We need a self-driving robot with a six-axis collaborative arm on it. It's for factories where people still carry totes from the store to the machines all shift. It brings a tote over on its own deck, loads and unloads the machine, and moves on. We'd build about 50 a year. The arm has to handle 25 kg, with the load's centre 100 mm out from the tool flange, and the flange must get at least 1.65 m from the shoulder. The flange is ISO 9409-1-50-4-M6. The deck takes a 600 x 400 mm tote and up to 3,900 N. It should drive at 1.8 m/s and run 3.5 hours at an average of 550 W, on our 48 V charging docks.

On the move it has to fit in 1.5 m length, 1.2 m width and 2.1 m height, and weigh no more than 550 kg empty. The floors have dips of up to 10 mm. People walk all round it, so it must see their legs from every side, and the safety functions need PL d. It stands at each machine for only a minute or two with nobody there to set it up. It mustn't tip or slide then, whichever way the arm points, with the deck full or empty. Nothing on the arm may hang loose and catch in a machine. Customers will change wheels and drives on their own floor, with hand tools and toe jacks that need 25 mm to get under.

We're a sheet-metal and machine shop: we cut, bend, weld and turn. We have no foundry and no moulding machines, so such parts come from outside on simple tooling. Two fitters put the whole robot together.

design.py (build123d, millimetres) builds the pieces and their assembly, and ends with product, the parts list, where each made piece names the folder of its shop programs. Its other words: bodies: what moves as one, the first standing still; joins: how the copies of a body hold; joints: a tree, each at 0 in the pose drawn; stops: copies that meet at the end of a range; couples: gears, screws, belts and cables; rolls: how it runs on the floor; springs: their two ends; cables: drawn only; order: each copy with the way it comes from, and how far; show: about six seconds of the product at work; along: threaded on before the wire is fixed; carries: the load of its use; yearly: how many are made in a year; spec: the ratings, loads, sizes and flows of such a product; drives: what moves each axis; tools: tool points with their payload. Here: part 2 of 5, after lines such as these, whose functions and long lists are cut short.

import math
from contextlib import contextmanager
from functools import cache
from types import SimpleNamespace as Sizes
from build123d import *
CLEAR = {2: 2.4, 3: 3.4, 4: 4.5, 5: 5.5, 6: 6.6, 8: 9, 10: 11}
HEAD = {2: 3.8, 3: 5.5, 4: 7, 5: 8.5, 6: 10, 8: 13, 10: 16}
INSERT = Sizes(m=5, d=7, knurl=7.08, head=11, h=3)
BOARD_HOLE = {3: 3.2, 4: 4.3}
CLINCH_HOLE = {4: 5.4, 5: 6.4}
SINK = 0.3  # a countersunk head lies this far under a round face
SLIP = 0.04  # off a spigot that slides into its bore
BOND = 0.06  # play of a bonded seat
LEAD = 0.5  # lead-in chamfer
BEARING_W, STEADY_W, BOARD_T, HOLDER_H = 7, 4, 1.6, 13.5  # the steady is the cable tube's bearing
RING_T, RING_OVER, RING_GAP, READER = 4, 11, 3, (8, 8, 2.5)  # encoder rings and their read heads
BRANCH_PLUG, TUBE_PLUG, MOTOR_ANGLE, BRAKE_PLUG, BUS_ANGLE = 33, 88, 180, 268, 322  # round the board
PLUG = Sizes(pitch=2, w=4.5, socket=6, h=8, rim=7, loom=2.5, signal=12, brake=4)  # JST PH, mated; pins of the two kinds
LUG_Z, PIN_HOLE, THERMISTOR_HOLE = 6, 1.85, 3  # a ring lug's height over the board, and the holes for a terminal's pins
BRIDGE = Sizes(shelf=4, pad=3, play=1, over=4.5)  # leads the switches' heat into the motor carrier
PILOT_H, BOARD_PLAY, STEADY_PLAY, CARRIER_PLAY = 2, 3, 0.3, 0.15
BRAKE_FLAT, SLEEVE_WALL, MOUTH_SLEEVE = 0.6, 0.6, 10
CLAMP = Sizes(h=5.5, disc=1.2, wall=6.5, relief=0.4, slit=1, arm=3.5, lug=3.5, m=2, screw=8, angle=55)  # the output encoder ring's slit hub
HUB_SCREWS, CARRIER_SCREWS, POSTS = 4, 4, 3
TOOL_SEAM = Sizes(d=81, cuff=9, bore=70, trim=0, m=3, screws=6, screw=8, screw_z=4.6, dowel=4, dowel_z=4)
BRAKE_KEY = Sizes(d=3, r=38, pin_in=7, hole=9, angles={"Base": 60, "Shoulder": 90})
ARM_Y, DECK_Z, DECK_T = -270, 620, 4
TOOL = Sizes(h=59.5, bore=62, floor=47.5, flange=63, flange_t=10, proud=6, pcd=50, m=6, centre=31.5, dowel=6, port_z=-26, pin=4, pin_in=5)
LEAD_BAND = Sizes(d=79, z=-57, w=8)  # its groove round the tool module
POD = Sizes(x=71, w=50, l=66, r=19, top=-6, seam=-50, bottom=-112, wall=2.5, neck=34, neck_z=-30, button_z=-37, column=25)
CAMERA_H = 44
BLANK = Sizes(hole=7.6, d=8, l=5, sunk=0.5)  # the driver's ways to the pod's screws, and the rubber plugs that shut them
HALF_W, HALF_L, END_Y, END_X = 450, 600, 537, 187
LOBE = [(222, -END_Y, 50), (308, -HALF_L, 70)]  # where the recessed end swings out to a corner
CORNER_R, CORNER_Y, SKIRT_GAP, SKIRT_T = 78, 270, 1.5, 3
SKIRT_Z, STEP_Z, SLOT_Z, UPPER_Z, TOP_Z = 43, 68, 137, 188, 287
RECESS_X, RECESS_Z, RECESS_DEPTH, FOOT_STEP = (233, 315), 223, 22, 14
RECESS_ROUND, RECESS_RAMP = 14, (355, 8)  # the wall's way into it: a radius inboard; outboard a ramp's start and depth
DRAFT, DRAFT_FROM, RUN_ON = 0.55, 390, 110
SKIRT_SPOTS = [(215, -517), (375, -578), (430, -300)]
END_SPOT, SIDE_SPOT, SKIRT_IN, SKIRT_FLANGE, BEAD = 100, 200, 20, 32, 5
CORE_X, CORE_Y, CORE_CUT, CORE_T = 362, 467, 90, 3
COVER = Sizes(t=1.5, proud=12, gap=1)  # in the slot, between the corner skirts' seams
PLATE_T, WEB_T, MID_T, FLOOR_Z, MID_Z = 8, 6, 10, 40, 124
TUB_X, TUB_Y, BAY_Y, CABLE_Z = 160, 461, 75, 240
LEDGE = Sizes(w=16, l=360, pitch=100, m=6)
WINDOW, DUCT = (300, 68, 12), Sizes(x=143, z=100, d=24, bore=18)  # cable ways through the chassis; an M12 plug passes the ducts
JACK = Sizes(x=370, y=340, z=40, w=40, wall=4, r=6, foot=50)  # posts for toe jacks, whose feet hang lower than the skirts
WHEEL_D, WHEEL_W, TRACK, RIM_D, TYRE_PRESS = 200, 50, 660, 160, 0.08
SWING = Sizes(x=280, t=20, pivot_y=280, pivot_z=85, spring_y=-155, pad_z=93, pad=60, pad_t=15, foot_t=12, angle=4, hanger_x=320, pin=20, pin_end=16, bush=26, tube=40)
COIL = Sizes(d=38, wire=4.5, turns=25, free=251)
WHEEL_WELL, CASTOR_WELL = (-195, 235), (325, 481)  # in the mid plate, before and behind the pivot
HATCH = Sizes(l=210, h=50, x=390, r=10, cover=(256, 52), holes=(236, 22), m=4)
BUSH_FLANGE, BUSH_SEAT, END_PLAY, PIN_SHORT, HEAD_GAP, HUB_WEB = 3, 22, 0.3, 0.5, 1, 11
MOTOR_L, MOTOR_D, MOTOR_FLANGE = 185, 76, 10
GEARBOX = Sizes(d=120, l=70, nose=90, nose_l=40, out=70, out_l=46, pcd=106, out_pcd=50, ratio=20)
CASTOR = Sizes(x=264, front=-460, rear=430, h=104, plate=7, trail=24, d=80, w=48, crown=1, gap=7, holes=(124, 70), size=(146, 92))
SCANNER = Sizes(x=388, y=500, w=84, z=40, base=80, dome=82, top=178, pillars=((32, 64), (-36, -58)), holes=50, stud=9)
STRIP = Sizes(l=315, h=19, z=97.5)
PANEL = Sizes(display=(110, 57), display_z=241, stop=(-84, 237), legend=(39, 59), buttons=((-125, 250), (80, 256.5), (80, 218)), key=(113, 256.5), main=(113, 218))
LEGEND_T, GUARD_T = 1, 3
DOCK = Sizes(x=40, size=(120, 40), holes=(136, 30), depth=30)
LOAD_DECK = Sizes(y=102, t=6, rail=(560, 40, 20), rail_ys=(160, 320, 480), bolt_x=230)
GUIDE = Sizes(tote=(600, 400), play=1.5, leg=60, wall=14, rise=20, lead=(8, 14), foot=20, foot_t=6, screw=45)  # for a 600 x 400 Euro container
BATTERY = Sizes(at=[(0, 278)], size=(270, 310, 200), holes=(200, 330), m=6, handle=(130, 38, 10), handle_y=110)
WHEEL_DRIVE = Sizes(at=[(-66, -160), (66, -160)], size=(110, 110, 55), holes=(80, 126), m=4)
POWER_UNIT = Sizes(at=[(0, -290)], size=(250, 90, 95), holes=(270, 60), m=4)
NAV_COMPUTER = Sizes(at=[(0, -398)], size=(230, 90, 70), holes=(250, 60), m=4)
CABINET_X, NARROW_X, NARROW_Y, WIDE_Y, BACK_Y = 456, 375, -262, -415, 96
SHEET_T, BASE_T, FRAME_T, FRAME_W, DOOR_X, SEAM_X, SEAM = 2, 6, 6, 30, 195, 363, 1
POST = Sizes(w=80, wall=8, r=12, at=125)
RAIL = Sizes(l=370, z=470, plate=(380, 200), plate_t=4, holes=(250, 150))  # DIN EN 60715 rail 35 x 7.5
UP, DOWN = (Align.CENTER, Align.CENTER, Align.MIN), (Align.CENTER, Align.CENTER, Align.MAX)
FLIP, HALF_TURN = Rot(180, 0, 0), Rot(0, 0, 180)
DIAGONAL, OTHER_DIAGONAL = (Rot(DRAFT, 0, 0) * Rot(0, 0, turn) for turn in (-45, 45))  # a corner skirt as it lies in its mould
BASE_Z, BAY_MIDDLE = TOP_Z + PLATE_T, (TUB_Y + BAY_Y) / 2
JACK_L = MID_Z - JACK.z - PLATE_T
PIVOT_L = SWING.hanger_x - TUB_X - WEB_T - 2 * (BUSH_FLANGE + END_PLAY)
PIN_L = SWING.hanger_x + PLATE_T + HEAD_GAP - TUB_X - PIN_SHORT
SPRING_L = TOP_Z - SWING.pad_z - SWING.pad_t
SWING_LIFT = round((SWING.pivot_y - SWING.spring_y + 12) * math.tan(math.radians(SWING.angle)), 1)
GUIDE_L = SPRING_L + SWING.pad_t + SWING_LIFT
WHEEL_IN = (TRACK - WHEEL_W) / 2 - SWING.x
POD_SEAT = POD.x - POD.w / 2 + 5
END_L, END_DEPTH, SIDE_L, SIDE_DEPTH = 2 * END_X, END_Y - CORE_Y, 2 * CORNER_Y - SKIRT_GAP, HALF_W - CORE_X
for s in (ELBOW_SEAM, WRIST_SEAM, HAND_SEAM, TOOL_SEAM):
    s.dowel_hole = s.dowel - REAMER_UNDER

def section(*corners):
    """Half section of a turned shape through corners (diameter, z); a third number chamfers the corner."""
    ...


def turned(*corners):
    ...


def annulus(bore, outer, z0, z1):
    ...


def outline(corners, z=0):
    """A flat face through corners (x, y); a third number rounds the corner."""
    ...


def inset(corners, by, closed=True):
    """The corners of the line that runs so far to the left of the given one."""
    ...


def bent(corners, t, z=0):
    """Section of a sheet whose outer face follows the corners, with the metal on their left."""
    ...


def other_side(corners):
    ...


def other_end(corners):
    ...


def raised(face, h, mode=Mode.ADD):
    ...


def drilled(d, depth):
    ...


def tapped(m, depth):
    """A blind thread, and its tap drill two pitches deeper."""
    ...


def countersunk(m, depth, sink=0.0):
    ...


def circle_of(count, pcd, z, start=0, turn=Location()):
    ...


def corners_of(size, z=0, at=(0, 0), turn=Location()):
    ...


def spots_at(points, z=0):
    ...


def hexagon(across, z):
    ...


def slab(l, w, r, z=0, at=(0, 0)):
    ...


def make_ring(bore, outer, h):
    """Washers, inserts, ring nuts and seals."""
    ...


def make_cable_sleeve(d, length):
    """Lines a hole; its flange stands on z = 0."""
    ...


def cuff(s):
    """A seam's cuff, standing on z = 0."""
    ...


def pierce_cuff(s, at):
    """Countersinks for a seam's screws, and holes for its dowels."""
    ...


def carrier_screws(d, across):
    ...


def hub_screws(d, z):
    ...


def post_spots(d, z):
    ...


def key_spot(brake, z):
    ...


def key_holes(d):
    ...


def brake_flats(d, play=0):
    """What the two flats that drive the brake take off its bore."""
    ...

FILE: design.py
def rotor_shaft(d):
    seat, hub, rotor_z = d.rotor_bore - BOND, d.brake_bore - BOND, d.stack_z - 2
    rotor_end, end = d.stack_z + d.stack + 2, d.board_z - RING_GAP
    with BuildPart() as shaft:
        revolve(section((d.pilot, d.hub_z, LEAD), (d.hub, d.hub_z, LEAD), (d.hub, d.hub_z + d.collar, LEAD), (d.rotor_bore + 3, d.hub_z + d.collar), (d.rotor_bore + 3, rotor_z),
                        (seat, rotor_z), (seat, rotor_end, LEAD), (d.journal + 3.5, rotor_end), (d.journal + 3.5, d.back_z - BEARING_W), (d.journal + 0.01, d.back_z - BEARING_W),
                        (d.journal + 0.01, d.back_z - 0.6), (hub, d.back_z), (hub, end, LEAD), (d.bore, end), (d.bore, d.hub_z + d.pilot_depth), (d.pilot, d.hub_z + d.pilot_depth)))
        add(brake_flats(d, BOND), mode=Mode.SUBTRACT)
        with Locations(hub_screws(d, d.hub_z + d.collar)):
            drilled(CLEAR[d.hub_m], d.collar)
    return shaft.part


def lead_hole(d):
    """The motor's leads leave backward, so that the drive slides into its housing with them."""
    return Rot(0, 0, MOTOR_ANGLE) * Pos(d.lead_r, 0, d.back_z)


def thermistor_hole(d):
    return Rot(0, 0, BRAKE_PLUG + 6) * Pos(d.brake / 2 + 2, 0, d.back_z)


def bridge_screws(d, z):
    """One through each leg of the heat bridge, in that piece's own frame."""
    aside = (d.arch + d.bridge_w) / 4
    return [Pos(round(math.sqrt(d.lead_r ** 2 - aside ** 2), 1), side * aside, z) for side in (-1, 1)]


def bridge_threads(d):
    return [Rot(0, 0, MOTOR_ANGLE) * spot for spot in bridge_screws(d, d.back_z)]


def bridge_thread(d):
    return d.bridge_screw - d.bridge_h + 1.2


def lead_depth(d):
    return d.back_z - d.stack_z - d.stack - 0.4 * d.lead_hole


def thermistor_depth(d):
    return d.back_z - d.wall_z + 3


def motor_carrier(d):
    """The reducer's spigot centres it; thermal paste fills its play in the housing's bore."""
    stack_end, seat = d.stack_z + d.stack, d.back_z - BEARING_W
    with BuildPart() as carrier:
        revolve(section((d.spigot, d.rear_z, LEAD), (d.carrier - CARRIER_PLAY, d.rear_z), (d.carrier - CARRIER_PLAY, d.back_z, LEAD), (d.bearing, d.back_z, LEAD), (d.bearing, seat), (d.bearing - 3.5, seat), (d.bearing - 3.5, d.wall_z),
                        (d.motor - 3, d.wall_z), (d.motor - 3, stack_end), (d.motor + BOND, stack_end), (d.motor + BOND, d.spigot_z + 1.5), (d.spigot, d.spigot_z + 1)))
        with Locations(carrier_screws(d, d.carrier)):
            countersunk(d.carrier_m, 7, SINK)
        with Locations(post_spots(d, d.back_z)):
            tapped(d.post_m, d.stud - d.brake_plate + 1.2)
        with Locations(bridge_threads(d)):
            tapped(d.post_m, bridge_thread(d))
        for spot in key_holes(d):
            with Locations(spot):
                drilled(BRAKE_KEY.d, BRAKE_KEY.hole)
        for spot, hole, depth in ((lead_hole(d), d.lead_hole, lead_depth(d)), (thermistor_hole(d), THERMISTOR_HOLE, thermistor_depth(d))):
            with Locations(spot):
                add(turned((0, 0), (hole, 0), (hole, -depth), (0, -depth - 0.3 * hole)), mode=Mode.SUBTRACT)
    return carrier.part


def make_stator(d):
    """The stack, with its end windings."""
    inner, outer, front, back = d.air_gap_d + 2.6, d.motor - 5.6, d.stack_z - d.winding, d.stack_z + d.stack + d.winding
    with BuildPart() as stator:
        revolve(annulus(d.air_gap_d, d.motor, d.stack_z, d.stack_z + d.stack))
        revolve(section((inner, front, 1), (outer, front, 1), (outer, back, 1), (inner, back, 1)))
    return stator.part


def make_rotor(d):
    with BuildPart() as rotor:
        revolve(annulus(d.rotor_bore, d.air_gap_d - 1.2, d.stack_z - 2, d.stack_z + d.stack + 2))
    return rotor.part


def make_bearing_outer(d):
    pitch, z = (d.journal + d.bearing) / 2, d.back_z - BEARING_W
    with BuildPart() as ring:
        revolve(section((pitch + 1.8, z), (d.bearing, z, 0.3), (d.bearing, d.back_z, 0.3), (pitch + 1.8, d.back_z), (pitch + 1.8, z + 5.05), (pitch + 3.1, z + 5.05), (pitch + 3.1, z + 1.95), (pitch + 1.8, z + 1.95)))
    return ring.part


def make_bearing_inner(d):
    """With its row of balls."""
    pitch, z = (d.journal + d.bearing) / 2, d.back_z - BEARING_W
    with BuildPart() as ring:
        revolve(section((d.journal, z, 0.3), (pitch - 1.8, z), (pitch - 1.8, z + 2), (pitch + 3, z + 2), (pitch + 3, z + 5), (pitch - 1.8, z + 5), (pitch - 1.8, d.back_z), (d.journal, d.back_z, 0.3)))
    return ring.part


def make_brake_magnet(d, key=None):
    plate, end, bore = d.back_z + d.brake_plate, d.board_z - RING_GAP - RING_T - 1, d.bearing - 3.5
    with BuildPart() as magnet:
        revolve(section((bore, d.back_z), (d.brake, d.back_z), (d.brake, end, 1), (bore, end), (bore, plate + 3), (d.brake - 6, plate + 3), (d.brake - 6, plate), (bore, plate)))
        with BuildSketch(Plane.XY.offset(d.back_z)):  # its three ears
            with Locations(post_spots(d, 0)):
                Rectangle(d.carrier - d.brake + 4, 4 * d.post_m)
            Circle(d.carrier / 2 - LEAD, mode=Mode.INTERSECT)
        extrude(amount=d.brake_plate)
        with Locations(post_spots(d, plate)):
            drilled(CLEAR[d.post_m], d.brake_plate)
        if key:
            with Locations(key_spot(key, plate)):
                drilled(CLEAR[BRAKE_KEY.d], d.brake_plate)
    return magnet.part


def make_brake_disc(d):
    plate, end, hub = d.back_z + d.brake_plate, d.board_z - RING_GAP - RING_T, d.journal + 3.5
    with BuildPart() as disc:
        add(brake_flats(d))
        Cylinder(hub / 2, end, align=UP, mode=Mode.INTERSECT)
        revolve(section((d.brake_bore, d.back_z, 0.3), (hub, d.back_z), (hub, plate + 0.15), (d.brake - 8, plate + 0.15), (d.brake - 8, plate + 2.85), (hub, plate + 2.85), (hub, end), (d.brake_bore, end)))
    return disc.part


def make_rotor_ring(d):
    return make_ring(d.brake_bore, d.journal + RING_OVER, RING_T)


def clamp_screw(d, y=CLAMP.lug):
    """Along the hub's tangent, across its slit."""
    return Rot(0, 0, CLAMP.angle) * Pos(d.tube / 2 + CLAMP.arm, y, (CLAMP.disc + CLAMP.relief + CLAMP.h) / 2) * Rot(-90, 0, 0)


def make_output_ring(d):
    """A whole disc under a slit hub. It is set down on a 0.5 shim over its read head, and the screw draws the hub's jaw round the cable tube."""
    outer, hub, corner = d.journal + RING_OVER, d.tube + 2 * CLAMP.wall, (Align.MIN,) * 3
    with BuildPart() as ring:
        revolve(section((d.tube, 0, 0.3), (outer, 0), (outer, CLAMP.disc), (hub, CLAMP.disc), (hub, CLAMP.h, 0.3), (d.tube, CLAMP.h)))
        with Locations(Rot(0, 0, CLAMP.angle) * Pos(0, -CLAMP.slit / 2, CLAMP.disc)):
            Box(hub, CLAMP.slit, CLAMP.h, align=corner, mode=Mode.SUBTRACT)
            Box(outer, hub, CLAMP.relief, align=(Align.CENTER, Align.MIN, Align.MIN), mode=Mode.SUBTRACT)
        with Locations(Rot(0, 0, CLAMP.angle) * Pos(d.tube / 2 + CLAMP.arm - CLAMP.m - 0.1, CLAMP.lug, CLAMP.disc)):  # the screw head's seat
            Box(hub, hub, CLAMP.h, align=corner, mode=Mode.SUBTRACT)
        with Locations(clamp_screw(d)):
            drilled(CLEAR[CLAMP.m], CLAMP.lug)
            drilled(CLAMP.m, hub / 2)
    return ring.part


def make_lead_sleeve(d):
    return make_cable_sleeve(d.lead_hole, d.back_z - d.wall_z)


def make_harness_sleeve(d):
    return make_cable_sleeve(d.tube - 2 * d.tube_wall, MOUTH_SLEEVE)


def reader_spots(d):
    r = (d.journal + RING_OVER) / 2 - 1
    return [Pos(r, 0, d.board_z) * FLIP, Pos(0, r, d.board_top)]


@cache
def make_read_head():
    with BuildPart() as head:
        Box(*READER, align=UP)
    return head.part


def make_standoff(d):
    with BuildPart() as standoff:
        raised(hexagon(HEAD[d.post_m], 0), d.post)
        Cylinder(d.post_m / 2, d.stud, align=DOWN)
        with Locations((0, 0, d.post)):
            drilled(d.post_m, 10)
    return standoff.part


def drive_board(d):
    with BuildPart() as board:
        with BuildSketch():
            Circle(d.board / 2)
            Circle((d.tube + BOARD_PLAY) / 2, mode=Mode.SUBTRACT)
            with Locations(post_spots(d, 0)):
                Circle(BOARD_HOLE[d.post_m] / 2, mode=Mode.SUBTRACT)
            with Locations([Pos(0, 0, -d.board_top) * spot for spot in bus_terminals(d) + motor_terminals(d)]), terminal_pins(d.terminal):
                Circle(PIN_HOLE / 2, mode=Mode.SUBTRACT)
        extrude(amount=BOARD_T)
    return board.part


def terminal_row(d, angle, r, count):
    return [Rot(0, 0, angle) * Pos(r, (k - (count - 1) / 2) * d.terminal.pitch, d.board_top) for k in range(count)]


def bus_terminals(d):
    """Plus and minus: the wire that comes and the wire that goes on share a screw."""
    return terminal_row(d, BUS_ANGLE, d.bus_r, 2)


def motor_terminals(d):
    return terminal_row(d, MOTOR_ANGLE, d.motor_r, 3)


def socket_spot(d, angle):
    return Rot(0, 0, angle) * Pos(d.board / 2 - PLUG.rim, 0, d.board_top)


def terminal_pins(t):
    return GridLocations(t.pin_pitch, t.pin_pitch, t.pins, t.pins)


def make_terminal(t):
    """With its ring lugs and its screw."""
    with BuildPart() as terminal:
        raised(slab(t.w, t.w, 0.5), LUG_Z - 1)
        with terminal_pins(t):
            Box(0.8, 0.8, BOARD_T - 0.1, align=DOWN)
        revolve(section((0, LUG_Z - 1), (2 * t.m, LUG_Z - 1), (2 * t.m, LUG_Z + 1), (1.75 * t.m, LUG_Z + 1), (1.75 * t.m, LUG_Z + 1 + 0.6 * t.m, 1), (0, LUG_Z + 1 + 0.6 * t.m)))
        raised(hexagon(0.62 * t.m, LUG_Z + 1.5), t.m, Mode.SUBTRACT)
    return terminal.part


def make_socket(pins):
    """With its keyed plug."""
    with BuildPart() as socket:
        Box(PLUG.w, (pins + 1) * PLUG.pitch - 0.1, PLUG.socket, align=UP)
        Box(PLUG.w - 1, pins * PLUG.pitch + 1, PLUG.h, align=UP)
        with Locations((PLUG.w / 2, 0, 2)):
            Box(1, (pins - 2) * PLUG.pitch, PLUG.socket, align=UP, mode=Mode.SUBTRACT)
    return socket.part


def heat_bridge(d):
    """A shelf under the board's switches, on two legs beside the brake; the motor's leads pass between them."""
    (inner, outer), legs = d.bridge_x, d.bridge_h - BRIDGE.shelf
    with BuildPart() as bridge:
        with Locations(((inner + outer) / 2, 0, 0)):
            Box(outer - inner, d.bridge_w, d.bridge_h, align=UP)
            Box(d.board, d.arch, legs, align=UP, mode=Mode.SUBTRACT)
        Cylinder((d.brake + BRIDGE.play) / 2, legs, align=UP, mode=Mode.SUBTRACT)
        with Locations(bridge_screws(d, d.bridge_h)):
            countersunk(d.post_m, d.bridge_h)
    return bridge.part


def make_gap_pad(d):
    inner, outer = d.bridge_x
    with BuildPart() as pad:
        raised(slab(outer - inner, d.bridge_w, 1, at=((inner + outer) / 2, 0)), BRIDGE.pad)
    return pad.part


def make_steady_outer(d):
    pitch = (d.tube + d.steady) / 2
    with BuildPart() as ring:
        revolve(section((pitch + 0.8, 0), (d.steady, 0, 0.2), (d.steady, STEADY_W, 0.2), (pitch + 0.8, STEADY_W), (pitch + 0.8, 2.85), (pitch + 1.7, 2.85), (pitch + 1.7, 1.15), (pitch + 0.8, 1.15)))
    return ring.part


def make_steady_inner(d):
    """With its row of balls."""
    pitch = (d.tube + d.steady) / 2
    with BuildPart() as ring:
        revolve(section((d.tube, 0, 0.2), (pitch - 0.8, 0), (pitch - 0.8, 1.2), (pitch + 1.6, 1.2), (pitch + 1.6, 2.8), (pitch - 0.8, 2.8), (pitch - 0.8, STEADY_W), (d.tube, STEADY_W, 0.2)))
    return ring.part


def cable_holder(d):
    """Three legs on the board's screws hold the cable tube's bearing, which is bonded in; a lip keeps the harness off the tube's edge."""
    bore = d.tube - 2 * d.tube_wall
    with BuildPart() as holder:
        with BuildSketch(Plane.XY.offset(HOLDER_H - STEADY_W)):
            Circle(d.steady / 2 + 3)
            with Locations(circle_of(POSTS, d.post_r, 0)):
                Rectangle(d.post_r, d.post_m + 4)
            Circle((d.steady + STEADY_PLAY) / 2, mode=Mode.SUBTRACT)
        extrude(amount=STEADY_W)
        revolve(section((d.steady + 6, HOLDER_H), (d.steady + 6, HOLDER_H + 1.5, 1), (bore, HOLDER_H + 1.5, 0.5), (bore, HOLDER_H + 0.5), (d.steady - 2, HOLDER_H + 0.5), (d.steady - 2, HOLDER_H)))
        with Locations(post_spots(d, HOLDER_H)):
            Cylinder(d.post_m / 2 + 2, HOLDER_H, align=DOWN)
            drilled(CLEAR[d.post_m], HOLDER_H)
    return holder.part


# ---------------------------------------------------------------- tool module and camera

def tool_screws(z):
    return circle_of(4, TOOL.pcd, z, 22.5)


def tool_pin(z):  # clocks the flange
    return Pos(-TOOL.pcd / 2, 0, z)


def port_spot(angle, z=TOOL.port_z):
    return Rot(0, 0, angle) * Pos(TOOL_SEAM.d / 2, 0, z) * Rot(0, 90, 0)


TEACH_BUTTON, TOOL_SOCKET = port_spot(-90), port_spot(-135)
POD_SCREWS = [port_spot(0, POD.neck_z + z) for z in (-10, 10)]
POD_BUTTONS = [Pos(POD.x, -POD.l / 2, POD.button_z) * Rot(90, 0, 0), Pos(POD.x, 0, POD.top)]
POD_COLUMNS = [Pos(POD.x, side * POD.column, POD.seam) for side in (-1, 1)]


def make_tool_module():
    s, seat = TOOL_SEAM, TOOL.flange_t - TOOL.proud - TOOL.h
    with BuildPart() as module:
        revolve(section((TOOL.bore, 0), (s.d, 0), (s.d, LEAD_BAND.z + LEAD_BAND.w), (LEAD_BAND.d, LEAD_BAND.z + LEAD_BAND.w), (LEAD_BAND.d, LEAD_BAND.z), (s.d, LEAD_BAND.z), (s.d, -TOOL.h, 1.5), (TOOL.flange, -TOOL.h, LEAD), (TOOL.flange, seat), (24, seat), (24, -TOOL.floor), (TOOL.bore, -TOOL.floor)))
        add(cuff(s))
        pierce_cuff(s, Location())
        with Locations(tool_pin(-TOOL.floor)):
            drilled(TOOL.pin + 0.02, TOOL.h)
        with Locations(tool_screws(-TOOL.floor)):
            drilled(CLEAR[5], TOOL.h)
        for spots, d in ((TEACH_BUTTON, 12), (TOOL_SOCKET, 8), (POD_SCREWS, 4), (port_spot(0, POD.neck_z), 7)):
            with Locations(spots):
                drilled(d, 14)
    return module.part


def make_tool_flange():
    """ISO 9409-1-50-4-M6; its face is z = 0."""
    with BuildPart() as flange:
        revolve(section((TOOL.centre, 0, LEAD), (TOOL.flange - SLIP, 0, 1), (TOOL.flange - SLIP, TOOL.flange_t, LEAD), (0, TOOL.flange_t), (0, 6), (TOOL.centre, 6)))
        for spots, d in ((circle_of(4, TOOL.pcd, TOOL.flange_t, 45), TOOL.m), (tool_screws(TOOL.flange_t), 5), (Pos(TOOL.pcd / 2, 0, TOOL.flange_t), TOOL.dowel)):
            with Locations(spots):
                drilled(d, TOOL.flange_t)
        with Locations(tool_pin(TOOL.flange_t)):
            drilled(TOOL.pin, TOOL.pin_in + 1.5)
    return flange.part


def pod_section(z, wall=0):
    return slab(POD.w - 2 * wall, POD.l - 2 * wall, POD.r - wall, z, (POD.x, 0))


def pod_dome(wall=0):
    with BuildPart() as dome:
        raised(pod_section(POD.seam, wall), POD.top - POD.seam - wall)
        fillet(dome.edges().group_by(Axis.Z)[-1], POD.r - 2 - wall)
    return dome.part


def make_camera_head():
    with BuildPart() as head:
        add(pod_dome())
        add(pod_dome(POD.wall), mode=Mode.SUBTRACT)
        with BuildSketch(Plane.YZ.offset(POD_SEAT)):
            with Locations((0, POD.neck_z)):
                RectangleRounded(POD.neck, POD.neck, 6)
        extrude(amount=-18)
        Cylinder(TOOL_SEAM.d / 2, 200, mode=Mode.SUBTRACT)
        with Locations(POD_COLUMNS):
            Box(8, 12, 6, align=UP)
            Cylinder(3.5, 12, align=UP)
            Cylinder(1.1, 11, align=UP, mode=Mode.SUBTRACT)
        with Locations([Pos(POD_SEAT - TOOL_SEAM.d / 2, 0, 0) * s for s in POD_SCREWS]):
            drilled(CLEAR[4], 20)
            Cylinder(BLANK.hole / 2, POD.w, align=UP, mode=Mode.SUBTRACT)  # the driver's way
        with Locations(Pos(POD_SEAT - TOOL_SEAM.d / 2, 0, 0) * port_spot(0, POD.neck_z)):
            drilled(7, 20)
        with Locations(POD_BUTTONS):
            drilled(14.2, 5)
    return head.part


def make_camera_body():
    h = POD.seam - POD.bottom
    with BuildPart() as body:
        raised(pod_section(POD.bottom), h)
        fillet(body.edges().group_by(Axis.Z)[0], 2)
        raised(pod_section(POD.bottom + POD.wall, POD.wall), h, Mode.SUBTRACT)
        with Locations(POD_COLUMNS):
            Box(10, 13, h - 2, align=DOWN)
            drilled(3.2, 5)
        with Locations([s * Pos(0, 0, -3) for s in POD_COLUMNS]):
            drilled(6.2, h)
        with Locations(corners_of((0, POD.l + 7), POD.bottom, (POD.x - 10, 0))[:2]):  # flutes
            Cylinder(5, h - 12, align=UP, mode=Mode.SUBTRACT)
        with Locations((POD.x, 0, POD.bottom + POD.wall)):
            drilled(28.2, POD.wall)
    return body.part


def make_camera():
    with BuildPart() as camera:
        raised(slab(34, 34, 3), CAMERA_H)
        Cylinder(14, POD.wall, align=DOWN)
        with Locations(Pos(0, 0, -POD.wall) * FLIP):
            drilled(14, 1)
    return camera.part


def make_pod_button():
    with BuildPart() as button:
        revolve(section((0, -4), (14, -4), (14, 0), (17, 0), (17, 1), (12, 1), (12, 2, 0.5), (0, 2)))
    return button.part


def make_blanking_plug():
    with BuildPart() as plug:
        revolve(section((0, -BLANK.l), (BLANK.d, -BLANK.l, LEAD), (BLANK.d, 0, LEAD), (0, 0)))
    return plug.part


def make_teach_button():
    with BuildPart() as button:
        revolve(section((0, -14), (12, -14), (12, 1, 0.5), (8, 1), (8, 2, 0.5), (0, 2)))
    return button.part


def make_tool_socket():
    with BuildPart() as socket:
        Cylinder(4, 13, align=DOWN)
        raised(hexagon(9, 0), 2)
    return socket.part


# ---------------------------------------------------------------- platform: outlines and hole patterns

def platform_plan():
    quarter = [*LOBE, (HALF_W, -HALF_L, CORNER_R)]
    half = quarter + other_end(quarter)
    return half + other_side(half)


def corner_plan(step=0):
    """One corner, running on past its seams; a step sets the lobe back."""
    lobe = [LOBE[0], (LOBE[1][0] - step / 2, step - HALF_L, LOBE[1][2]), (HALF_W - step, step - HALF_L, CORNER_R - step / 2)]
    back = [(HALF_W - step, -400, 60), (HALF_W, -335, 60)] if step else []
    return [(END_X - RUN_ON, -END_Y), *lobe, *back, (HALF_W, RUN_ON - CORNER_Y), (END_X - RUN_ON, RUN_ON - CORNER_Y)]


def core_line():
    """Half of the core that stands in the slot; the corner with a scanner is cut off."""
    return [(CORE_CUT - CORE_X + SEAM, -CORE_Y), (CORE_X, -CORE_Y, 2 * CORE_T), (CORE_X, CORE_Y - CORE_CUT, 2 * CORE_T), (CORE_X - CORE_CUT + SEAM, CORE_Y - SEAM)]


def skirt_spots():
    quarter = [*SKIRT_SPOTS, (END_SPOT, SKIRT_IN - END_Y), (HALF_W - SKIRT_IN, -SIDE_SPOT)]
    return [(sx * x, sy * y) for x, y in quarter for sx in (1, -1) for sy in (1, -1)]


def cover_line():
    root, face = -CORE_Y - COVER.t * math.sqrt(0.5), -CORE_Y - COVER.proud
    half = [(END_X - root + face, face, 2 * COVER.t), (END_X, root)]
    return other_side(half) + half


SCANNER_PLACES = [turn * Pos(-SCANNER.x, -SCANNER.y, 0) for turn in (Location(), HALF_TURN)]
PILLAR_SPOTS = [Pos(-x, y, 0) for x, y in SCANNER.pillars]
CABINET_BOLTS = [(x, ARM_Y + y) for x in (-POST.at - 75, POST.at + 75) for y in (-160, -90, 90, 160)]
DECK_BOLTS = [(x, y) for y in LOAD_DECK.rail_ys for x in (-LOAD_DECK.bolt_x, LOAD_DECK.bolt_x)]
LEDGE_PLACES = [Pos(side * (TUB_X - LEDGE.w / 2), -BAY_MIDDLE, 0) for side in (-1, 1)]
PIVOT_HOLE = (SWING.pivot_y, SWING.pivot_z)
SPRING_X = SWING.x - SWING.pad / 2
JACK_SPOTS = corners_of((2 * JACK.x, 2 * JACK.y), JACK.z)

HATCH_FACE = Pos(CORE_X, 0, MID_Z + MID_T + COVER.gap + HATCH.cover[1] / 2) * Rot(0, 0, 90) * Rot(90, 0, 0)
GUIDE_PLACES = [Pos(x * (GUIDE.tote[0] / 2 + GUIDE.play), LOAD_DECK.rail_ys[1] + y * (GUIDE.tote[1] / 2 + GUIDE.play)) * Rot(0, 0, 90 * k) for k, (x, y) in enumerate(((1, 1), (-1, 1), (-1, -1), (1, -1)))]
GUIDE_HOLES = [(-GUIDE.screw, -GUIDE.foot / 2), (-GUIDE.foot / 2, -GUIDE.screw)]


def guide_screws(z):
    return [at * spot for at in GUIDE_PLACES for spot in spots_at(GUIDE_HOLES, z)]


def box_screws(box, z):
    return [s for at in box.at for s in corners_of(box.holes, z, at)]


def cut_holes(*groups):
    """Through holes in a plate that lies on z = 0: each group is its spots and their diameter."""
    for spots, d in groups:
        with Locations([Pos(s.position.X, s.position.Y, -1) for s in spots]):
            Cylinder(d / 2, 40, align=UP, mode=Mode.SUBTRACT)



def floor_plate(boxes, y):
    with BuildPart() as floor:
        raised(slab(2 * (TUB_X + WEB_T), TUB_Y - BAY_Y, 3, at=(0, y)), WEB_T)
        cut_holes(*[(box_screws(box, 0), box.m) for box in boxes])
    return floor.part


def make_battery_floor():
    return floor_plate((BATTERY,), BAY_MIDDLE)


def ledge_screws(z, turn=Location()):
    return [Pos(0, (k - 1.5) * LEDGE.pitch, z) * turn for k in range(4)]


def tray_screws(z):
    return [at * spot for at in LEDGE_PLACES for spot in ledge_screws(z, FLIP)]


def make_drive_tray():
    """The front bay's floor: with the robot on its jack posts it drops out with its units, so that the cabinet can stay on."""
    with BuildPart() as tray:
        add(floor_plate((WHEEL_DRIVE, POWER_UNIT, NAV_COMPUTER), -BAY_MIDDLE))
        with Locations(tray_screws(0)):
            countersunk(LEDGE.m, WEB_T)
    return tray.part


def make_ledge():
    with BuildPart() as ledge:
        raised(slab(LEDGE.w, LEDGE.l, 2), PLATE_T)
        cut_holes((ledge_screws(0), LEDGE.m))
    return ledge.part


def make_web():
    """Lies flat: x runs along the platform, y is the height."""
    low = FLOOR_Z + WEB_T
    with BuildPart() as web:
        raised(outline([(-TUB_Y, low), (-48, low), (-48, 162, 20), (48, 162, 20), (48, low), (TUB_Y, low), (TUB_Y, TOP_Z), (-TUB_Y, TOP_Z)]), WEB_T)
        cut_holes((spots_at([PIVOT_HOLE]), SWING.pin_end), (spots_at([(-300, 215), (300, 215)]), 90))
    return web.part


def make_bulkhead():
    with BuildPart() as bulkhead:
        raised(outline([(-TUB_X, FLOOR_Z + WEB_T), (TUB_X, FLOOR_Z + WEB_T), (TUB_X, TOP_Z), (-TUB_X, TOP_Z)]), WEB_T)
        raised(slab(*WINDOW, at=(0, CABLE_Z)), WEB_T, Mode.SUBTRACT)
        cut_holes((spots_at([(-DUCT.x, DUCT.z), (DUCT.x, DUCT.z)]), DUCT.d))
    return bulkhead.part


def make_grommet():
    with BuildPart() as grommet:
        revolve(section((DUCT.bore, -2), (DUCT.d + 2, -2, 0.8), (DUCT.d + 2, 0), (DUCT.d, 0), (DUCT.d, WEB_T), (DUCT.d + 5, WEB_T), (DUCT.d + 5, WEB_T + 2, 1), (DUCT.bore, WEB_T + 2)))
    return grommet.part


def make_mid_plate():
    x, wheel, end = TUB_X + WEB_T, CORE_X - CORE_T - 1, HATCH.l / 2
    hatch = [(wheel, -end), (HATCH.x, -end, HATCH.r), (HATCH.x, end, HATCH.r), (wheel, end)]
    side = [(x, -TUB_Y), (x, WHEEL_WELL[0]), (wheel, WHEEL_WELL[0], 10), *hatch, (wheel, WHEEL_WELL[1], 10), (x, WHEEL_WELL[1]), (x, TUB_Y)]
    with BuildPart() as plate:
        raised(outline(inset(platform_plan(), 9)), MID_T)
        raised(outline(side + other_side(side)), MID_T, Mode.SUBTRACT)
        for sign in (-1, 1):
            raised(slab(CASTOR.size[0] + 8, CASTOR_WELL[1] - CASTOR_WELL[0], 12, at=(sign * CASTOR.x, sum(CASTOR_WELL) / 2)), MID_T, Mode.SUBTRACT)
        cut_holes((SCANNER_PLACES, SCANNER.dome + 6), (spots_at(skirt_spots()), 4), ([at * s for at in SCANNER_PLACES for s in PILLAR_SPOTS], 8))
    return plate.part


def make_hanger():
    y, z = PIVOT_HOLE
    with BuildPart() as hanger:
        raised(outline([(y - 28, MID_Z), (y - 28, z - 26, 20), (y + 28, z - 26, 20), (y + 28, MID_Z)]), PLATE_T)
        cut_holes((spots_at([PIVOT_HOLE]), SWING.pin))
    return hanger.part


def castor_seat(t):
    with BuildPart() as seat:
        raised(slab(*CASTOR.size, 8), t)
        cut_holes((corners_of(CASTOR.holes), 8))
    return seat.part


def make_castor_pad():
    return castor_seat(MID_Z - CASTOR.h)


def make_jack_post():
    with BuildPart() as post:
        raised(slab(JACK.w, JACK.w, JACK.r), JACK_L)
        raised(slab(JACK.w - 2 * JACK.wall, JACK.w - 2 * JACK.wall, JACK.r - JACK.wall), JACK_L, Mode.SUBTRACT)
    return post.part


def make_jack_foot():
    with BuildPart() as foot:
        raised(slab(JACK.foot, JACK.foot, JACK.r), PLATE_T)
    return foot.part


def hatch_outline():
    """In the core wall's lower edge, as (y, z)."""
    return [(HATCH.l / 2, 0), (HATCH.l / 2, HATCH.h, HATCH.r), (-HATCH.l / 2, HATCH.h, HATCH.r), (-HATCH.l / 2, 0)]


def make_core_wall():
    with BuildPart() as wall:
        raised(bent(core_line(), CORE_T), TOP_Z - MID_Z - MID_T)
        with BuildSketch(Plane.XZ.offset(CORE_Y)):  # for the panel's harness
            with Locations((0, CABLE_Z - MID_Z - MID_T)):
                RectangleRounded(*WINDOW)
        extrude(amount=-CORE_T, mode=Mode.SUBTRACT)
        add(Pos(CORE_X, 0, 0) * along_x(outline(hatch_outline()), 4 * CORE_T), mode=Mode.SUBTRACT)
        with Locations([Pos(0, 0, -MID_Z - MID_T) * HATCH_FACE * spot for spot in corners_of(HATCH.holes)]):
            drilled(CLINCH_HOLE[HATCH.m], CORE_T)
    return wall.part


def make_wheel_cover():
    with BuildPart() as cover:
        raised(slab(*HATCH.cover, 3), SHEET_T)
        cut_holes((corners_of(HATCH.holes), CLEAR[HATCH.m]))
    return cover.part


def make_slot_cover():
    h = UPPER_Z - SLOT_Z - 2 * COVER.gap
    with BuildPart() as cover:
        raised(bent(cover_line(), COVER.t, -h / 2), h)
    return cover.part


def make_top_plate():
    with BuildPart() as plate:
        raised(outline(platform_plan()), PLATE_T)
        for y in (-1, 1):  # the battery's hatch, and the cables' way to the cabinet
            raised(slab(2 * TUB_X - 8, TUB_Y - BAY_Y - 2 * WEB_T, 5, at=(0, y * BAY_MIDDLE)), PLATE_T, Mode.SUBTRACT)
        cut_holes((spots_at(CABINET_BOLTS), 8), (spots_at(DECK_BOLTS), 8), (guide_screws(0), 6))
        with Locations(spots_at(skirt_spots(), PLATE_T)):
            countersunk(5, PLATE_T)
        with Locations(spots_at([(-SPRING_X, SWING.spring_y), (SPRING_X, SWING.spring_y)], PLATE_T)):
            countersunk(8, PLATE_T)
    return plate.part


def make_load_deck():
    """Steel plate: it spans the battery's hatch, and holds the tail down when the arm reaches ahead."""
    plan = platform_plan()
    with BuildPart() as deck:
        raised(outline(inset([(HALF_W, LOAD_DECK.y, 12), *plan[3:9], (-HALF_W, LOAD_DECK.y, 12)], 2)), LOAD_DECK.t)
        cut_holes((spots_at(DECK_BOLTS), CLEAR[8]), (guide_screws(0), CLEAR[6]))
    return deck.part


def make_load_rail():
    l, w, h = LOAD_DECK.rail
    with BuildPart() as rail:
        Box(l, w, h, align=UP)
        with Locations(spots_at([(-LOAD_DECK.bolt_x, 0), (LOAD_DECK.bolt_x, 0)], h)):
            countersunk(8, h)
    return rail.part


def make_tote_guide():
    """About the tote's corner: two walls with a lead-in, on a foot that lies under the tote."""
    g, h = GUIDE, LOAD_DECK.rail[2] + GUIDE.rise
    with BuildPart() as guide:
        raised(outline([(-g.leg, g.wall, 3), (-g.leg, -g.foot, 3), (-g.foot, -g.foot, 3), (-g.foot, -g.leg, 3), (g.wall, -g.leg, 3), (g.wall, g.wall, g.wall)]), h)
        loft([slab(4 * g.leg + 2 * wider, 4 * g.leg + 2 * wider, 3, z, (-2 * g.leg, -2 * g.leg)) for wider, z in ((0, g.foot_t), (0, h - g.lead[1]), (g.lead[0], h))], ruled=True, mode=Mode.SUBTRACT)
        cut_holes((spots_at(GUIDE_HOLES), CLEAR[6]))
    return guide.part


# ---------------------------------------------------------------- wheel drives and castors; z is the axle, outward

def gearbox_screws(z):
    return circle_of(8, GEARBOX.pcd, z, 22.5)


def wheel_screws(z):
    return circle_of(6, GEARBOX.out_pcd, z)


def make_swing_arm():
    """Lies flat: x runs along the platform from the axle, y is the height. It dips under the mid plate at the pivot, and rises onto the castor's foot."""
    nose, toe, foot, axle = SWING.spring_y - SWING.pad / 2, CASTOR.rear - CASTOR.size[1] / 2, CASTOR.h + SWING.foot_t, WHEEL_D / 2
    pivot = SWING.pivot_y
    under = [(nose, 85, 6), (-70, 62, 40), (-30, 34, 40), (30, 34, 40), (80, 50, 40), (pivot + 25, 50, 40), (toe, CASTOR.h)]
    over = [(toe, foot), (CASTOR.rear, foot), (CASTOR.rear, 135, 6), (toe + 20, 160, 20), (pivot + 90, 160, 20), (pivot + 55, 118, 20), (pivot - 60, 118, 40), (70, 140, 40), (30, 166, 40), (-30, 166, 40), (-70, 138, 40), (nose, 116, 6)]
    with BuildPart() as arm:
        raised(outline(under + over), SWING.t)
        cut_holes(([Pos(0, axle)], GEARBOX.nose + 0.4), ([Pos(0, axle) * spot for spot in gearbox_screws(0)], CLEAR[6]), (spots_at([PIVOT_HOLE]), SWING.tube + 0.3))
    return arm.part


def make_castor_foot():
    return castor_seat(SWING.foot_t)


def make_spring_pad():
    """Welded along one side to the swing arm; its slot lets it tilt on the guide."""
    with BuildPart() as pad:
        with BuildSketch():
            RectangleRounded(SWING.pad, SWING.pad, 3)
            SlotOverall(21, 16, rotation=90, mode=Mode.SUBTRACT)
        extrude(amount=SWING.pad_t)
    return pad.part


def make_pivot_tube():
    with BuildPart() as tube:
        revolve(section((SWING.bush, 0, LEAD), (SWING.tube, 0, 1), (SWING.tube, PIVOT_L, 1), (SWING.bush, PIVOT_L, LEAD),
                        (SWING.bush, PIVOT_L - BUSH_SEAT), (SWING.bush - 2, PIVOT_L - BUSH_SEAT), (SWING.bush - 2, BUSH_SEAT), (SWING.bush, BUSH_SEAT)))
    return tube.part


def make_pivot_bush():
    with BuildPart() as bush:
        revolve(section((SWING.pin, BUSH_FLANGE), (32, BUSH_FLANGE), (32, 0), (SWING.bush + 0.03, 0), (SWING.bush + 0.03, -17, 0.4), (SWING.pin, -17)))
    return bush.part


def make_pivot_pin():
    """Its shoulder is clamped on the web; its head stays off the hanger, so that the screw doesn't pinch the bushes."""
    shoulder, end, shank = WEB_T - PIN_SHORT - PIN_L, SWING.pin_end - 0.05, SWING.pin - 0.05
    with BuildPart() as pin:
        revolve(section((0, -PIN_L), (end, -PIN_L, 1), (end, shoulder), (shank, shoulder, LEAD), (shank, 0), (28, 0), (28, 5, 1), (0, 5)))
        with Locations(Pos(0, 0, -PIN_L) * FLIP):
            tapped(8, 16)
    return pin.part


def make_spring_guide():
    """Hangs from the top plate; its shoulder stops the swing upward, its washer downward."""
    with BuildPart() as guide:
        revolve(section((0, -GUIDE_L), (14, -GUIDE_L, LEAD), (14, SWING_LIFT - SPRING_L), (24, SWING_LIFT - SPRING_L), (24, 0, LEAD), (0, 0)))
        with Locations(Location(), Pos(0, 0, -GUIDE_L) * FLIP):
            tapped(8, 16)
    return guide.part


def make_wheel_spring():
    with BuildPart() as spring:
        revolve(annulus(COIL.d - 2 * COIL.wire, COIL.d, 0, SPRING_L))
    return spring.part


def make_gearbox_case():
    g = GEARBOX
    with BuildPart() as case:
        revolve(section((20.2, -g.l), (g.d, -g.l, 3), (g.d, 0), (g.nose, 0), (g.nose, g.nose_l, 1), (g.out + 0.2, g.nose_l), (g.out + 0.2, -g.l / 2), (20.2, -g.l / 2)))
        with Locations(gearbox_screws(0)):
            drilled(6, 13)
    return case.part


def make_gearbox_output():
    g = GEARBOX
    with BuildPart() as output:
        revolve(section((0, 0.1 - g.l / 2), (g.out, 0.1 - g.l / 2), (g.out, g.out_l, LEAD), (0, g.out_l)))
        with Locations(wheel_screws(g.out_l)):
            drilled(8, 16)
    return output.part


def make_motor_case():
    z = -GEARBOX.l
    with BuildPart() as case:
        raised(slab(80, 80, 8, z - MOTOR_FLANGE), MOTOR_FLANGE)
        revolve(section((0, z), (MOTOR_D, z), (MOTOR_D, z - MOTOR_L, 4), (0, z - MOTOR_L)))
        with Locations((0, MOTOR_D / 2, z - MOTOR_L + 40)):  # its socket
            Box(26, 24, 30)
        revolve(section((0, z), (14.2, z), (14.2, z - 15), (44.2, z - 15), (44.2, z - 120), (0, z - 120)), mode=Mode.SUBTRACT)
    return case.part


def make_motor_rotor():
    z = -GEARBOX.l
    with BuildPart() as rotor:
        revolve(section((0, z / 2), (20, z / 2), (20, z + 1), (14, z + 1), (14, z - 15.1), (44, z - 15.1), (44, z - 119.9), (0, z - 119.9)))
    return rotor.part


def make_wheel_hub():
    """Its rim is knurled for the tyre's steel band."""
    g, out, rim = GEARBOX, WHEEL_IN + WHEEL_W, RIM_D + TYRE_PRESS
    with BuildPart() as hub:
        revolve(section((30, g.out_l), (g.out + SLIP, g.out_l), (g.out + SLIP, g.out_l - 3, LEAD), (RIM_D - 16, g.out_l - 3), (RIM_D - 16, WHEEL_IN - 3, 1), (RIM_D + 4, WHEEL_IN - 3, 0.5), (RIM_D + 4, WHEEL_IN), (rim, WHEEL_IN),
                        (rim, out, 1), (RIM_D - 16, out, 1), (RIM_D - 16, g.out_l + HUB_WEB), (30, g.out_l + HUB_WEB, 1)))
        with Locations(wheel_screws(g.out_l + HUB_WEB)):
            drilled(CLEAR[8], HUB_WEB)
    return hub.part


def make_tyre():
    with BuildPart() as tyre:
        revolve(section((RIM_D, WHEEL_IN), (WHEEL_D, WHEEL_IN, 3), (WHEEL_D, WHEEL_IN + WHEEL_W, 3), (RIM_D, WHEEL_IN + WHEEL_W)))
    return tyre.part


def make_castor_plate():
    under, race = CASTOR.h - CASTOR.plate, CASTOR.d + 6
    with BuildPart() as plate:
        raised(slab(*CASTOR.size, 8, under), CASTOR.plate)
        revolve(section((0, under), (76, under), (76, under - 2), (40, under - 2), (40, race + 4), (56, race + 4), (56, race), (0, race)))
        with Locations(corners_of(CASTOR.holes, CASTOR.h)):
            drilled(CLEAR[8], CASTOR.plate)
    return plate.part


def make_castor_fork():
    r, race, top = CASTOR.d / 2, CASTOR.d + 6, CASTOR.h - CASTOR.plate - 2.1
    with BuildPart() as fork:
        revolve(section((0, race - 4), (76, race - 4, 2), (76, top), (40.2, top), (40.2, race + 4.1), (56.2, race + 4.1), (56.2, race - 0.1), (0, race - 0.1)))
        add(Plane.YZ.offset(0.2 - CASTOR.gap / 2) * Solid.extrude(outline([(-30, race - 3), (CASTOR.trail - 10, r - 20, 16), (CASTOR.trail + 22, r - 20, 16), (36, race - 3)]), (0, 0, CASTOR.gap - 0.4)))
        with Locations(Pos(0, CASTOR.trail, r) * Rot(0, 90, 0)):
            Cylinder(7.5, 2 * CASTOR.w + CASTOR.gap)
    return fork.part


def make_castor_wheel():
    """Its tread is crowned, so that it swivels without scrubbing."""
    r, w, edge = CASTOR.d / 2, CASTOR.w, CASTOR.d / 2 - CASTOR.crown
    tread = Edge.make_three_point_arc((edge, 0, 2), (r, 0, w / 2), (edge, 0, w - 2))
    sides = Wire.make_polygon([(x, 0, z) for x, z in ((edge, w - 2), (edge - 2, w), (30, w), (28, w - 3), (15, w - 3), (13, w), (7.55, w), (7.55, 0), (edge - 2, 0), (edge, 2))], close=False)
    with BuildPart() as wheel:
        revolve(Face(Wire([tread, *sides.edges()])))
    return wheel.part


# ---------------------------------------------------------------- skirts, scanners and the panel

def underside(z):
    # The moulded corners' undersides rise a little toward the corner, for draft
    return Plane(Pos(DRAFT_FROM, -DRAFT_FROM, z) * Rot(0, 0, 45) * Rot(-2 * DRAFT, 0, 0))


def rounded_block(corners, z0, z1, below=0, above=0):
    with BuildPart() as block:
        raised(outline(corners, z0 - 10), z1 - z0 + 10)
        split(bisect_by=underside(z0))
        for end, r in ((0, below), (-1, above)):
            if r:
                fillet([e for e in block.faces().sort_by(Axis.Z)[end].edges() if e.center().X > END_X - 0.7 * RUN_ON and e.center().Y < 0.7 * RUN_ON - CORNER_Y], r)
    return block.part


def corner_room(scanner, gap=0.5):
    """What one corner skirt may fill: from seam to seam, outside the core."""
    x, y, cx, cy = END_X + SKIRT_GAP, -CORNER_Y - SKIRT_GAP / 2, CORE_X + gap, -CORE_Y - gap
    core = [(cx, cy + CORE_CUT), (cx - CORE_CUT, cy)] if scanner else [(cx, cy)]
    return Solid.extrude(outline([(x, -700), (600, -700), (600, y), (cx, y), *core, (x, cy)]), (0, 0, 400))


def lower_form(scanner=False):
    """The lobe, on a foot that is set back; the foot is cut away round a scanner."""
    with BuildPart() as form:
        add(rounded_block(inset(corner_plan(FOOT_STEP), 0.4), SKIRT_Z, STEP_Z + 15))
        if scanner:
            with BuildSketch(Plane.XZ.offset(350)):
                Polygon((202, SKIRT_Z - 6), (500, SKIRT_Z - 6), (500, STEP_Z + 16), (240, STEP_Z + 16), align=None)
            extrude(amount=300, mode=Mode.SUBTRACT)
        add(rounded_block(corner_plan(), STEP_Z, SLOT_Z, 11, 8))
    return form.part


def lower_corner(scanner, pierced=True):
    with BuildPart() as room:
        add(rounded_block(inset(corner_plan(), SKIRT_T), STEP_Z + SKIRT_T, SLOT_Z - SKIRT_T, 8, 5))
        add(rounded_block(inset(corner_plan(FOOT_STEP), SKIRT_T + 0.4), SKIRT_Z - 5, STEP_Z + 20))
    with BuildPart() as skirt:
        with Locations(DIAGONAL):
            add(lower_form(scanner))
            add(room.part, mode=Mode.SUBTRACT)
            add(corner_room(scanner, BEAD), mode=Mode.INTERSECT)
            if pierced:
                with Locations(spots_at(SKIRT_SPOTS, SLOT_Z)):
                    countersunk(4, SKIRT_T)
            if pierced and scanner:
                with Locations((SCANNER.x, -SCANNER.y, SLOT_Z)):
                    drilled(SCANNER.dome + 14, SKIRT_T + 1)
        if scanner:
            mirror(about=Plane.YZ, mode=Mode.REPLACE)
    return skirt.part


def make_lower_corner():
    return lower_corner(False)


def make_lower_scanner_corner():
    return lower_corner(True)


def recess(wall):
    """Under the lobe's shoulder the wall runs in toward it from both sides, so that the shoulder fades out beyond its ends."""
    # Its outer side leans to let the mould open
    x0, x1, lean, out, (ramp, drop) = RECESS_X[0] - wall, RECESS_X[1] + 1.5 * wall, 1.05, wall - 0.3, RECESS_RAMP
    outer = [(ramp, -HALF_L - 30), (ramp, out - HALF_L), *[(x1 + (10 - y) * lean, y - HALF_L) for y in (drop + wall, 80 + wall)]]
    inner = [(x0, 80 + wall - HALF_L), (x0, out - END_Y, RECESS_ROUND - wall), (END_X, out - END_Y), (END_X, -HALF_L - 30)]
    with BuildPart() as pocket:
        raised(outline(outer + inner, UPPER_Z - 10), 60)
        split(bisect_by=underside(RECESS_Z + wall), keep=Keep.BOTTOM)
        raised(outline(inset(corner_plan(), RECESS_DEPTH + wall), UPPER_Z - 10), 80, Mode.SUBTRACT)
    return pocket.part


def upper_form():
    return rounded_block(corner_plan(), UPPER_Z, TOP_Z, 9).cut(recess(0))


def upper_corner(scanner, pierced=True):
    plan = corner_plan()
    with BuildPart() as room:
        add(rounded_block(inset(plan, SKIRT_T), UPPER_Z + SKIRT_T, TOP_Z - SKIRT_T, 6))
        add(recess(SKIRT_T), mode=Mode.SUBTRACT)
        raised(outline(inset(plan, SKIRT_FLANGE), TOP_Z - 10), 20)
    with BuildPart() as skirt:
        with Locations(DIAGONAL):
            add(upper_form())
            add(room.part, mode=Mode.SUBTRACT)
            add(corner_room(scanner), mode=Mode.INTERSECT)
            if pierced:
                with Locations(spots_at(SKIRT_SPOTS, TOP_Z)):  # for the inserts
                    drilled(INSERT.d, SKIRT_T)
        if scanner:
            mirror(about=Plane.YZ, mode=Mode.REPLACE)
    return skirt.part


def make_upper_corner():
    return upper_corner(False)


def make_upper_scanner_corner():
    return upper_corner(True)


def along_x(face, length):
    """A section drawn in (y, z), run along x about the middle."""
    return Plane.YZ.offset(-length / 2) * Solid.extrude(face, (0, 0, length))


def face_holes(*groups):
    """Holes through a sheet whose outer face is y = 0: each group is its (x, z) and their diameter."""
    for points, d in groups:
        with Locations([Pos(x, 0, z) * Rot(90, 0, 0) for x, z in points]):
            drilled(d, 6)


def face_window(l, h, z, x=0):
    with Locations((x, 0, z)):
        Box(l, 12, h, mode=Mode.SUBTRACT)


def flange_holes(spot, z):
    return spots_at([(-spot, SKIRT_IN), (spot, SKIRT_IN)], z)


def lower_line(depth):
    return [(depth - BEAD, SLOT_Z), (0, SLOT_Z, 8), (0, SKIRT_Z)]


def upper_line(depth):
    return [(SKIRT_FLANGE, TOP_Z), (0, TOP_Z, 2 * SHEET_T), (0, UPPER_Z, 2 * SHEET_T), (depth - 0.5, UPPER_Z)]


def lower_skirt(length, depth, spot, strip):
    """Its outer face is y = 0."""
    with BuildPart() as skirt:
        add(along_x(bent(lower_line(depth), SKIRT_T), length))
        with Locations(flange_holes(spot, SLOT_Z)):
            countersunk(4, SKIRT_T)
        if strip:
            face_window(STRIP.l, STRIP.h, STRIP.z)
    return skirt.part


def make_lower_end_skirt():
    return lower_skirt(END_L, END_DEPTH, END_SPOT, True)


def make_lower_side_skirt():
    return lower_skirt(SIDE_L, SIDE_DEPTH, SIDE_SPOT, False)


def upper_skirt(length, depth, spot, holes=(), window=None):
    with BuildPart() as skirt:
        add(along_x(bent(upper_line(depth), SHEET_T), length))
        with Locations(flange_holes(spot, TOP_Z)):
            drilled(CLINCH_HOLE[5], SHEET_T)
        face_holes(*holes)
        if window:
            face_window(*window)
    return skirt.part


def make_operator_panel():
    display = (PANEL.display[0] + 0.6, PANEL.display[1] + 0.6, PANEL.display_z)
    return upper_skirt(END_L, END_DEPTH, END_SPOT, ((PANEL.buttons, 19.2), ([PANEL.stop, PANEL.key, PANEL.main], 22.3)), display)


def make_dock_panel():
    screws = [(s.position.X, s.position.Y) for s in corners_of(DOCK.holes, 0, (DOCK.x, PANEL.display_z))]
    return upper_skirt(END_L, END_DEPTH, END_SPOT, [([PANEL.stop], 22.3), (screws, CLEAR[4])], (DOCK.size[0] + 0.6, DOCK.size[1] + 0.6, PANEL.display_z, DOCK.x))


def make_upper_side_skirt():
    return upper_skirt(SIDE_L, SIDE_DEPTH, SIDE_SPOT)


def make_diffuser():
    with BuildPart() as diffuser:
        Box(STRIP.l - 0.4, STRIP.h - 0.4, SKIRT_T, align=UP)
    return diffuser.part


def make_light_bar(l, h):
    with BuildPart() as bar:
        Box(l, h, 8, align=DOWN)
    return bar.part


def make_stop_legend():
    w, h = PANEL.legend
    with BuildPart() as legend:
        raised(slab(w, h, 1.5, at=(0, 3.5)), LEGEND_T)
        cut_holes(([Location()], 22.3))
    return legend.part


def make_display():
    """Its face fills the window, and its flange is bonded behind the sheet."""
    w, h = PANEL.display
    with BuildPart() as display:
        raised(slab(w, h, 1, -SHEET_T), SHEET_T)
        raised(slab(w + 10, h + 10, 2, -SHEET_T - 14), 14)
    return display.part


def make_charging_contacts():
    with BuildPart() as block:
        raised(slab(*DOCK.size, 1, -SHEET_T), SHEET_T + 3)
        raised(slab(DOCK.holes[0] + 12, DOCK.size[1] + 10, 2, -SHEET_T - DOCK.depth), DOCK.depth)
        with Locations(corners_of(DOCK.holes, -SHEET_T)):
            drilled(4, 10)
    return block.part


def make_push_button():
    with BuildPart() as button:
        revolve(section((0, -30), (17, -30), (17, -16), (19, -16), (19, 0), (22, 0), (22, 2, 0.8), (14, 2), (14, 1), (12, 1), (12, 2.3, 0.4), (0, 2.3)))
    return button.part


def control_stem():
    return [(0, -45), (20, -45), (20, -16), (22, -16), (22, 0)]


def make_stop_body():
    with BuildPart() as body:
        revolve(section(*control_stem(), (29.5, 0), (29.5, 11, 1), (18, 11), (18, 16), (0, 16)))
    return body.part


def make_stop_head():
    with BuildPart() as head:
        revolve(section((0, 16), (40, 16, 1), (40, 28, 3), (24, 31), (0, 32)))
    return head.part


def make_key_switch():
    with BuildPart() as switch:
        revolve(section(*control_stem(), (26, 0), (26, 9, 1.5), (0, 9)))
        with Locations(Pos(0, 0, 9) * Rot(0, 0, 45)):
            Box(21, 4, 9, align=UP)
    return switch.part


def make_main_button():
    with BuildPart() as button:
        revolve(section(*control_stem(), (31, 0), (31, 12, 2), (7, 12), (7, 9), (0, 9)))
    return button.part


def scanner_screws(z):
    return corners_of((SCANNER.holes, SCANNER.holes), z, turn=FLIP)


def make_scanner_base():
    with BuildPart() as base:
        raised(slab(SCANNER.w, SCANNER.w, 22, SCANNER.z), SCANNER.base)
        with Locations(scanner_screws(SCANNER.z)):
            drilled(5, 10)
    return base.part


def make_scanner_dome():
    z, r = SCANNER.z + SCANNER.base, SCANNER.dome / 2
    side = Edge.make_three_point_arc((r, 0, SLOT_Z), (r - 3.5, 0, (SLOT_Z + SCANNER.top) / 2), (r - 15, 0, SCANNER.top))
    with BuildPart() as dome:
        revolve(Face(Wire([side, *Wire.make_polygon([(r - 15, 0, SCANNER.top), (0, 0, SCANNER.top), (0, 0, z), (r, 0, z), (r, 0, SLOT_Z)], close=False).edges()])))
    return dome.part


def make_scanner_plate():
    with BuildPart() as plate:
        raised(outline([(-42, -28, 3), (-14, -58, 3), (20, -70, 3), (46, -70, 6), (36, 36, 10), (-20, 76, 6), (-42, 76, 6)]), PLATE_T)
        with Locations(scanner_screws(0), [s * FLIP for s in PILLAR_SPOTS]):
            countersunk(5, PLATE_T)
    return plate.part


def make_scanner_pillar():
    with BuildPart() as pillar:
        raised(hexagon(13, SCANNER.z), MID_Z - SCANNER.z)
        with Locations((0, 0, MID_Z)):
            Cylinder(4, SCANNER.stud, align=UP)
        with Locations(Pos(0, 0, SCANNER.z) * FLIP):
            drilled(5, 12)
    return pillar.part


def make_box(box):
    """A bought case on a flange with four holes, ribbed on top."""
    l, w, h = box.size
    with BuildPart() as case:
        raised(slab(max(l, box.holes[0] + 2.6 * box.m), max(w, box.holes[1] + 2.6 * box.m), 3), 3)
        raised(slab(l, w, 5), h)
        with Locations([Pos(k * l / 6, 0, h) for k in range(-2, 3)]):
            Box(l / 14, w * 0.6, 3, align=DOWN, mode=Mode.SUBTRACT)
        with Locations(corners_of(box.holes, 3)):
            drilled(CLEAR[box.m], 3)
    return case.part


def make_battery():
    l, h, bar = BATTERY.handle
    top = BATTERY.size[2]
    bail = [(-l / 2, top - 3), (-l / 2, top + h, 2 * bar), (l / 2, top + h, 2 * bar), (l / 2, top - 3)]
    with BuildPart() as battery:
        add(make_box(BATTERY))
        for side in (-1, 1):  # its two handles
            add(Plane.XZ.offset(side * BATTERY.handle_y - bar) * Solid.extrude(bent(bail[::-1], bar), (0, 0, 2 * bar)))
    return battery.part


# ---------------------------------------------------------------- cabinet

def cabinet_plan():
    half = [*LOBE, (CABINET_X, -HALF_L, CORNER_R + 4), (CABINET_X, WIDE_Y, 70), (NARROW_X, NARROW_Y), (NARROW_X, BACK_Y, 2 * SHEET_T)]
    return half + other_side(half)


FRONT_LINE = [(DOOR_X + 2 * SEAM, -END_Y), *LOBE, (SEAM_X - SEAM / 2, -HALF_L)]
CORNER_LINE = [(SEAM_X + SEAM / 2, -HALF_L), *cabinet_plan()[2:4], (NARROW_X + SEAM / 2, NARROW_Y - SEAM)]
SIDE_LINE = [(NARROW_X, NARROW_Y + SEAM), cabinet_plan()[5], (NARROW_X - 28, BACK_Y)]
POST_HOLES = [Pos(0, -POST.w / 2, RAIL.z - BASE_Z - BASE_T + side * RAIL.holes[1] / 2) * Rot(90, 0, 0) for side in (-1, 1)]
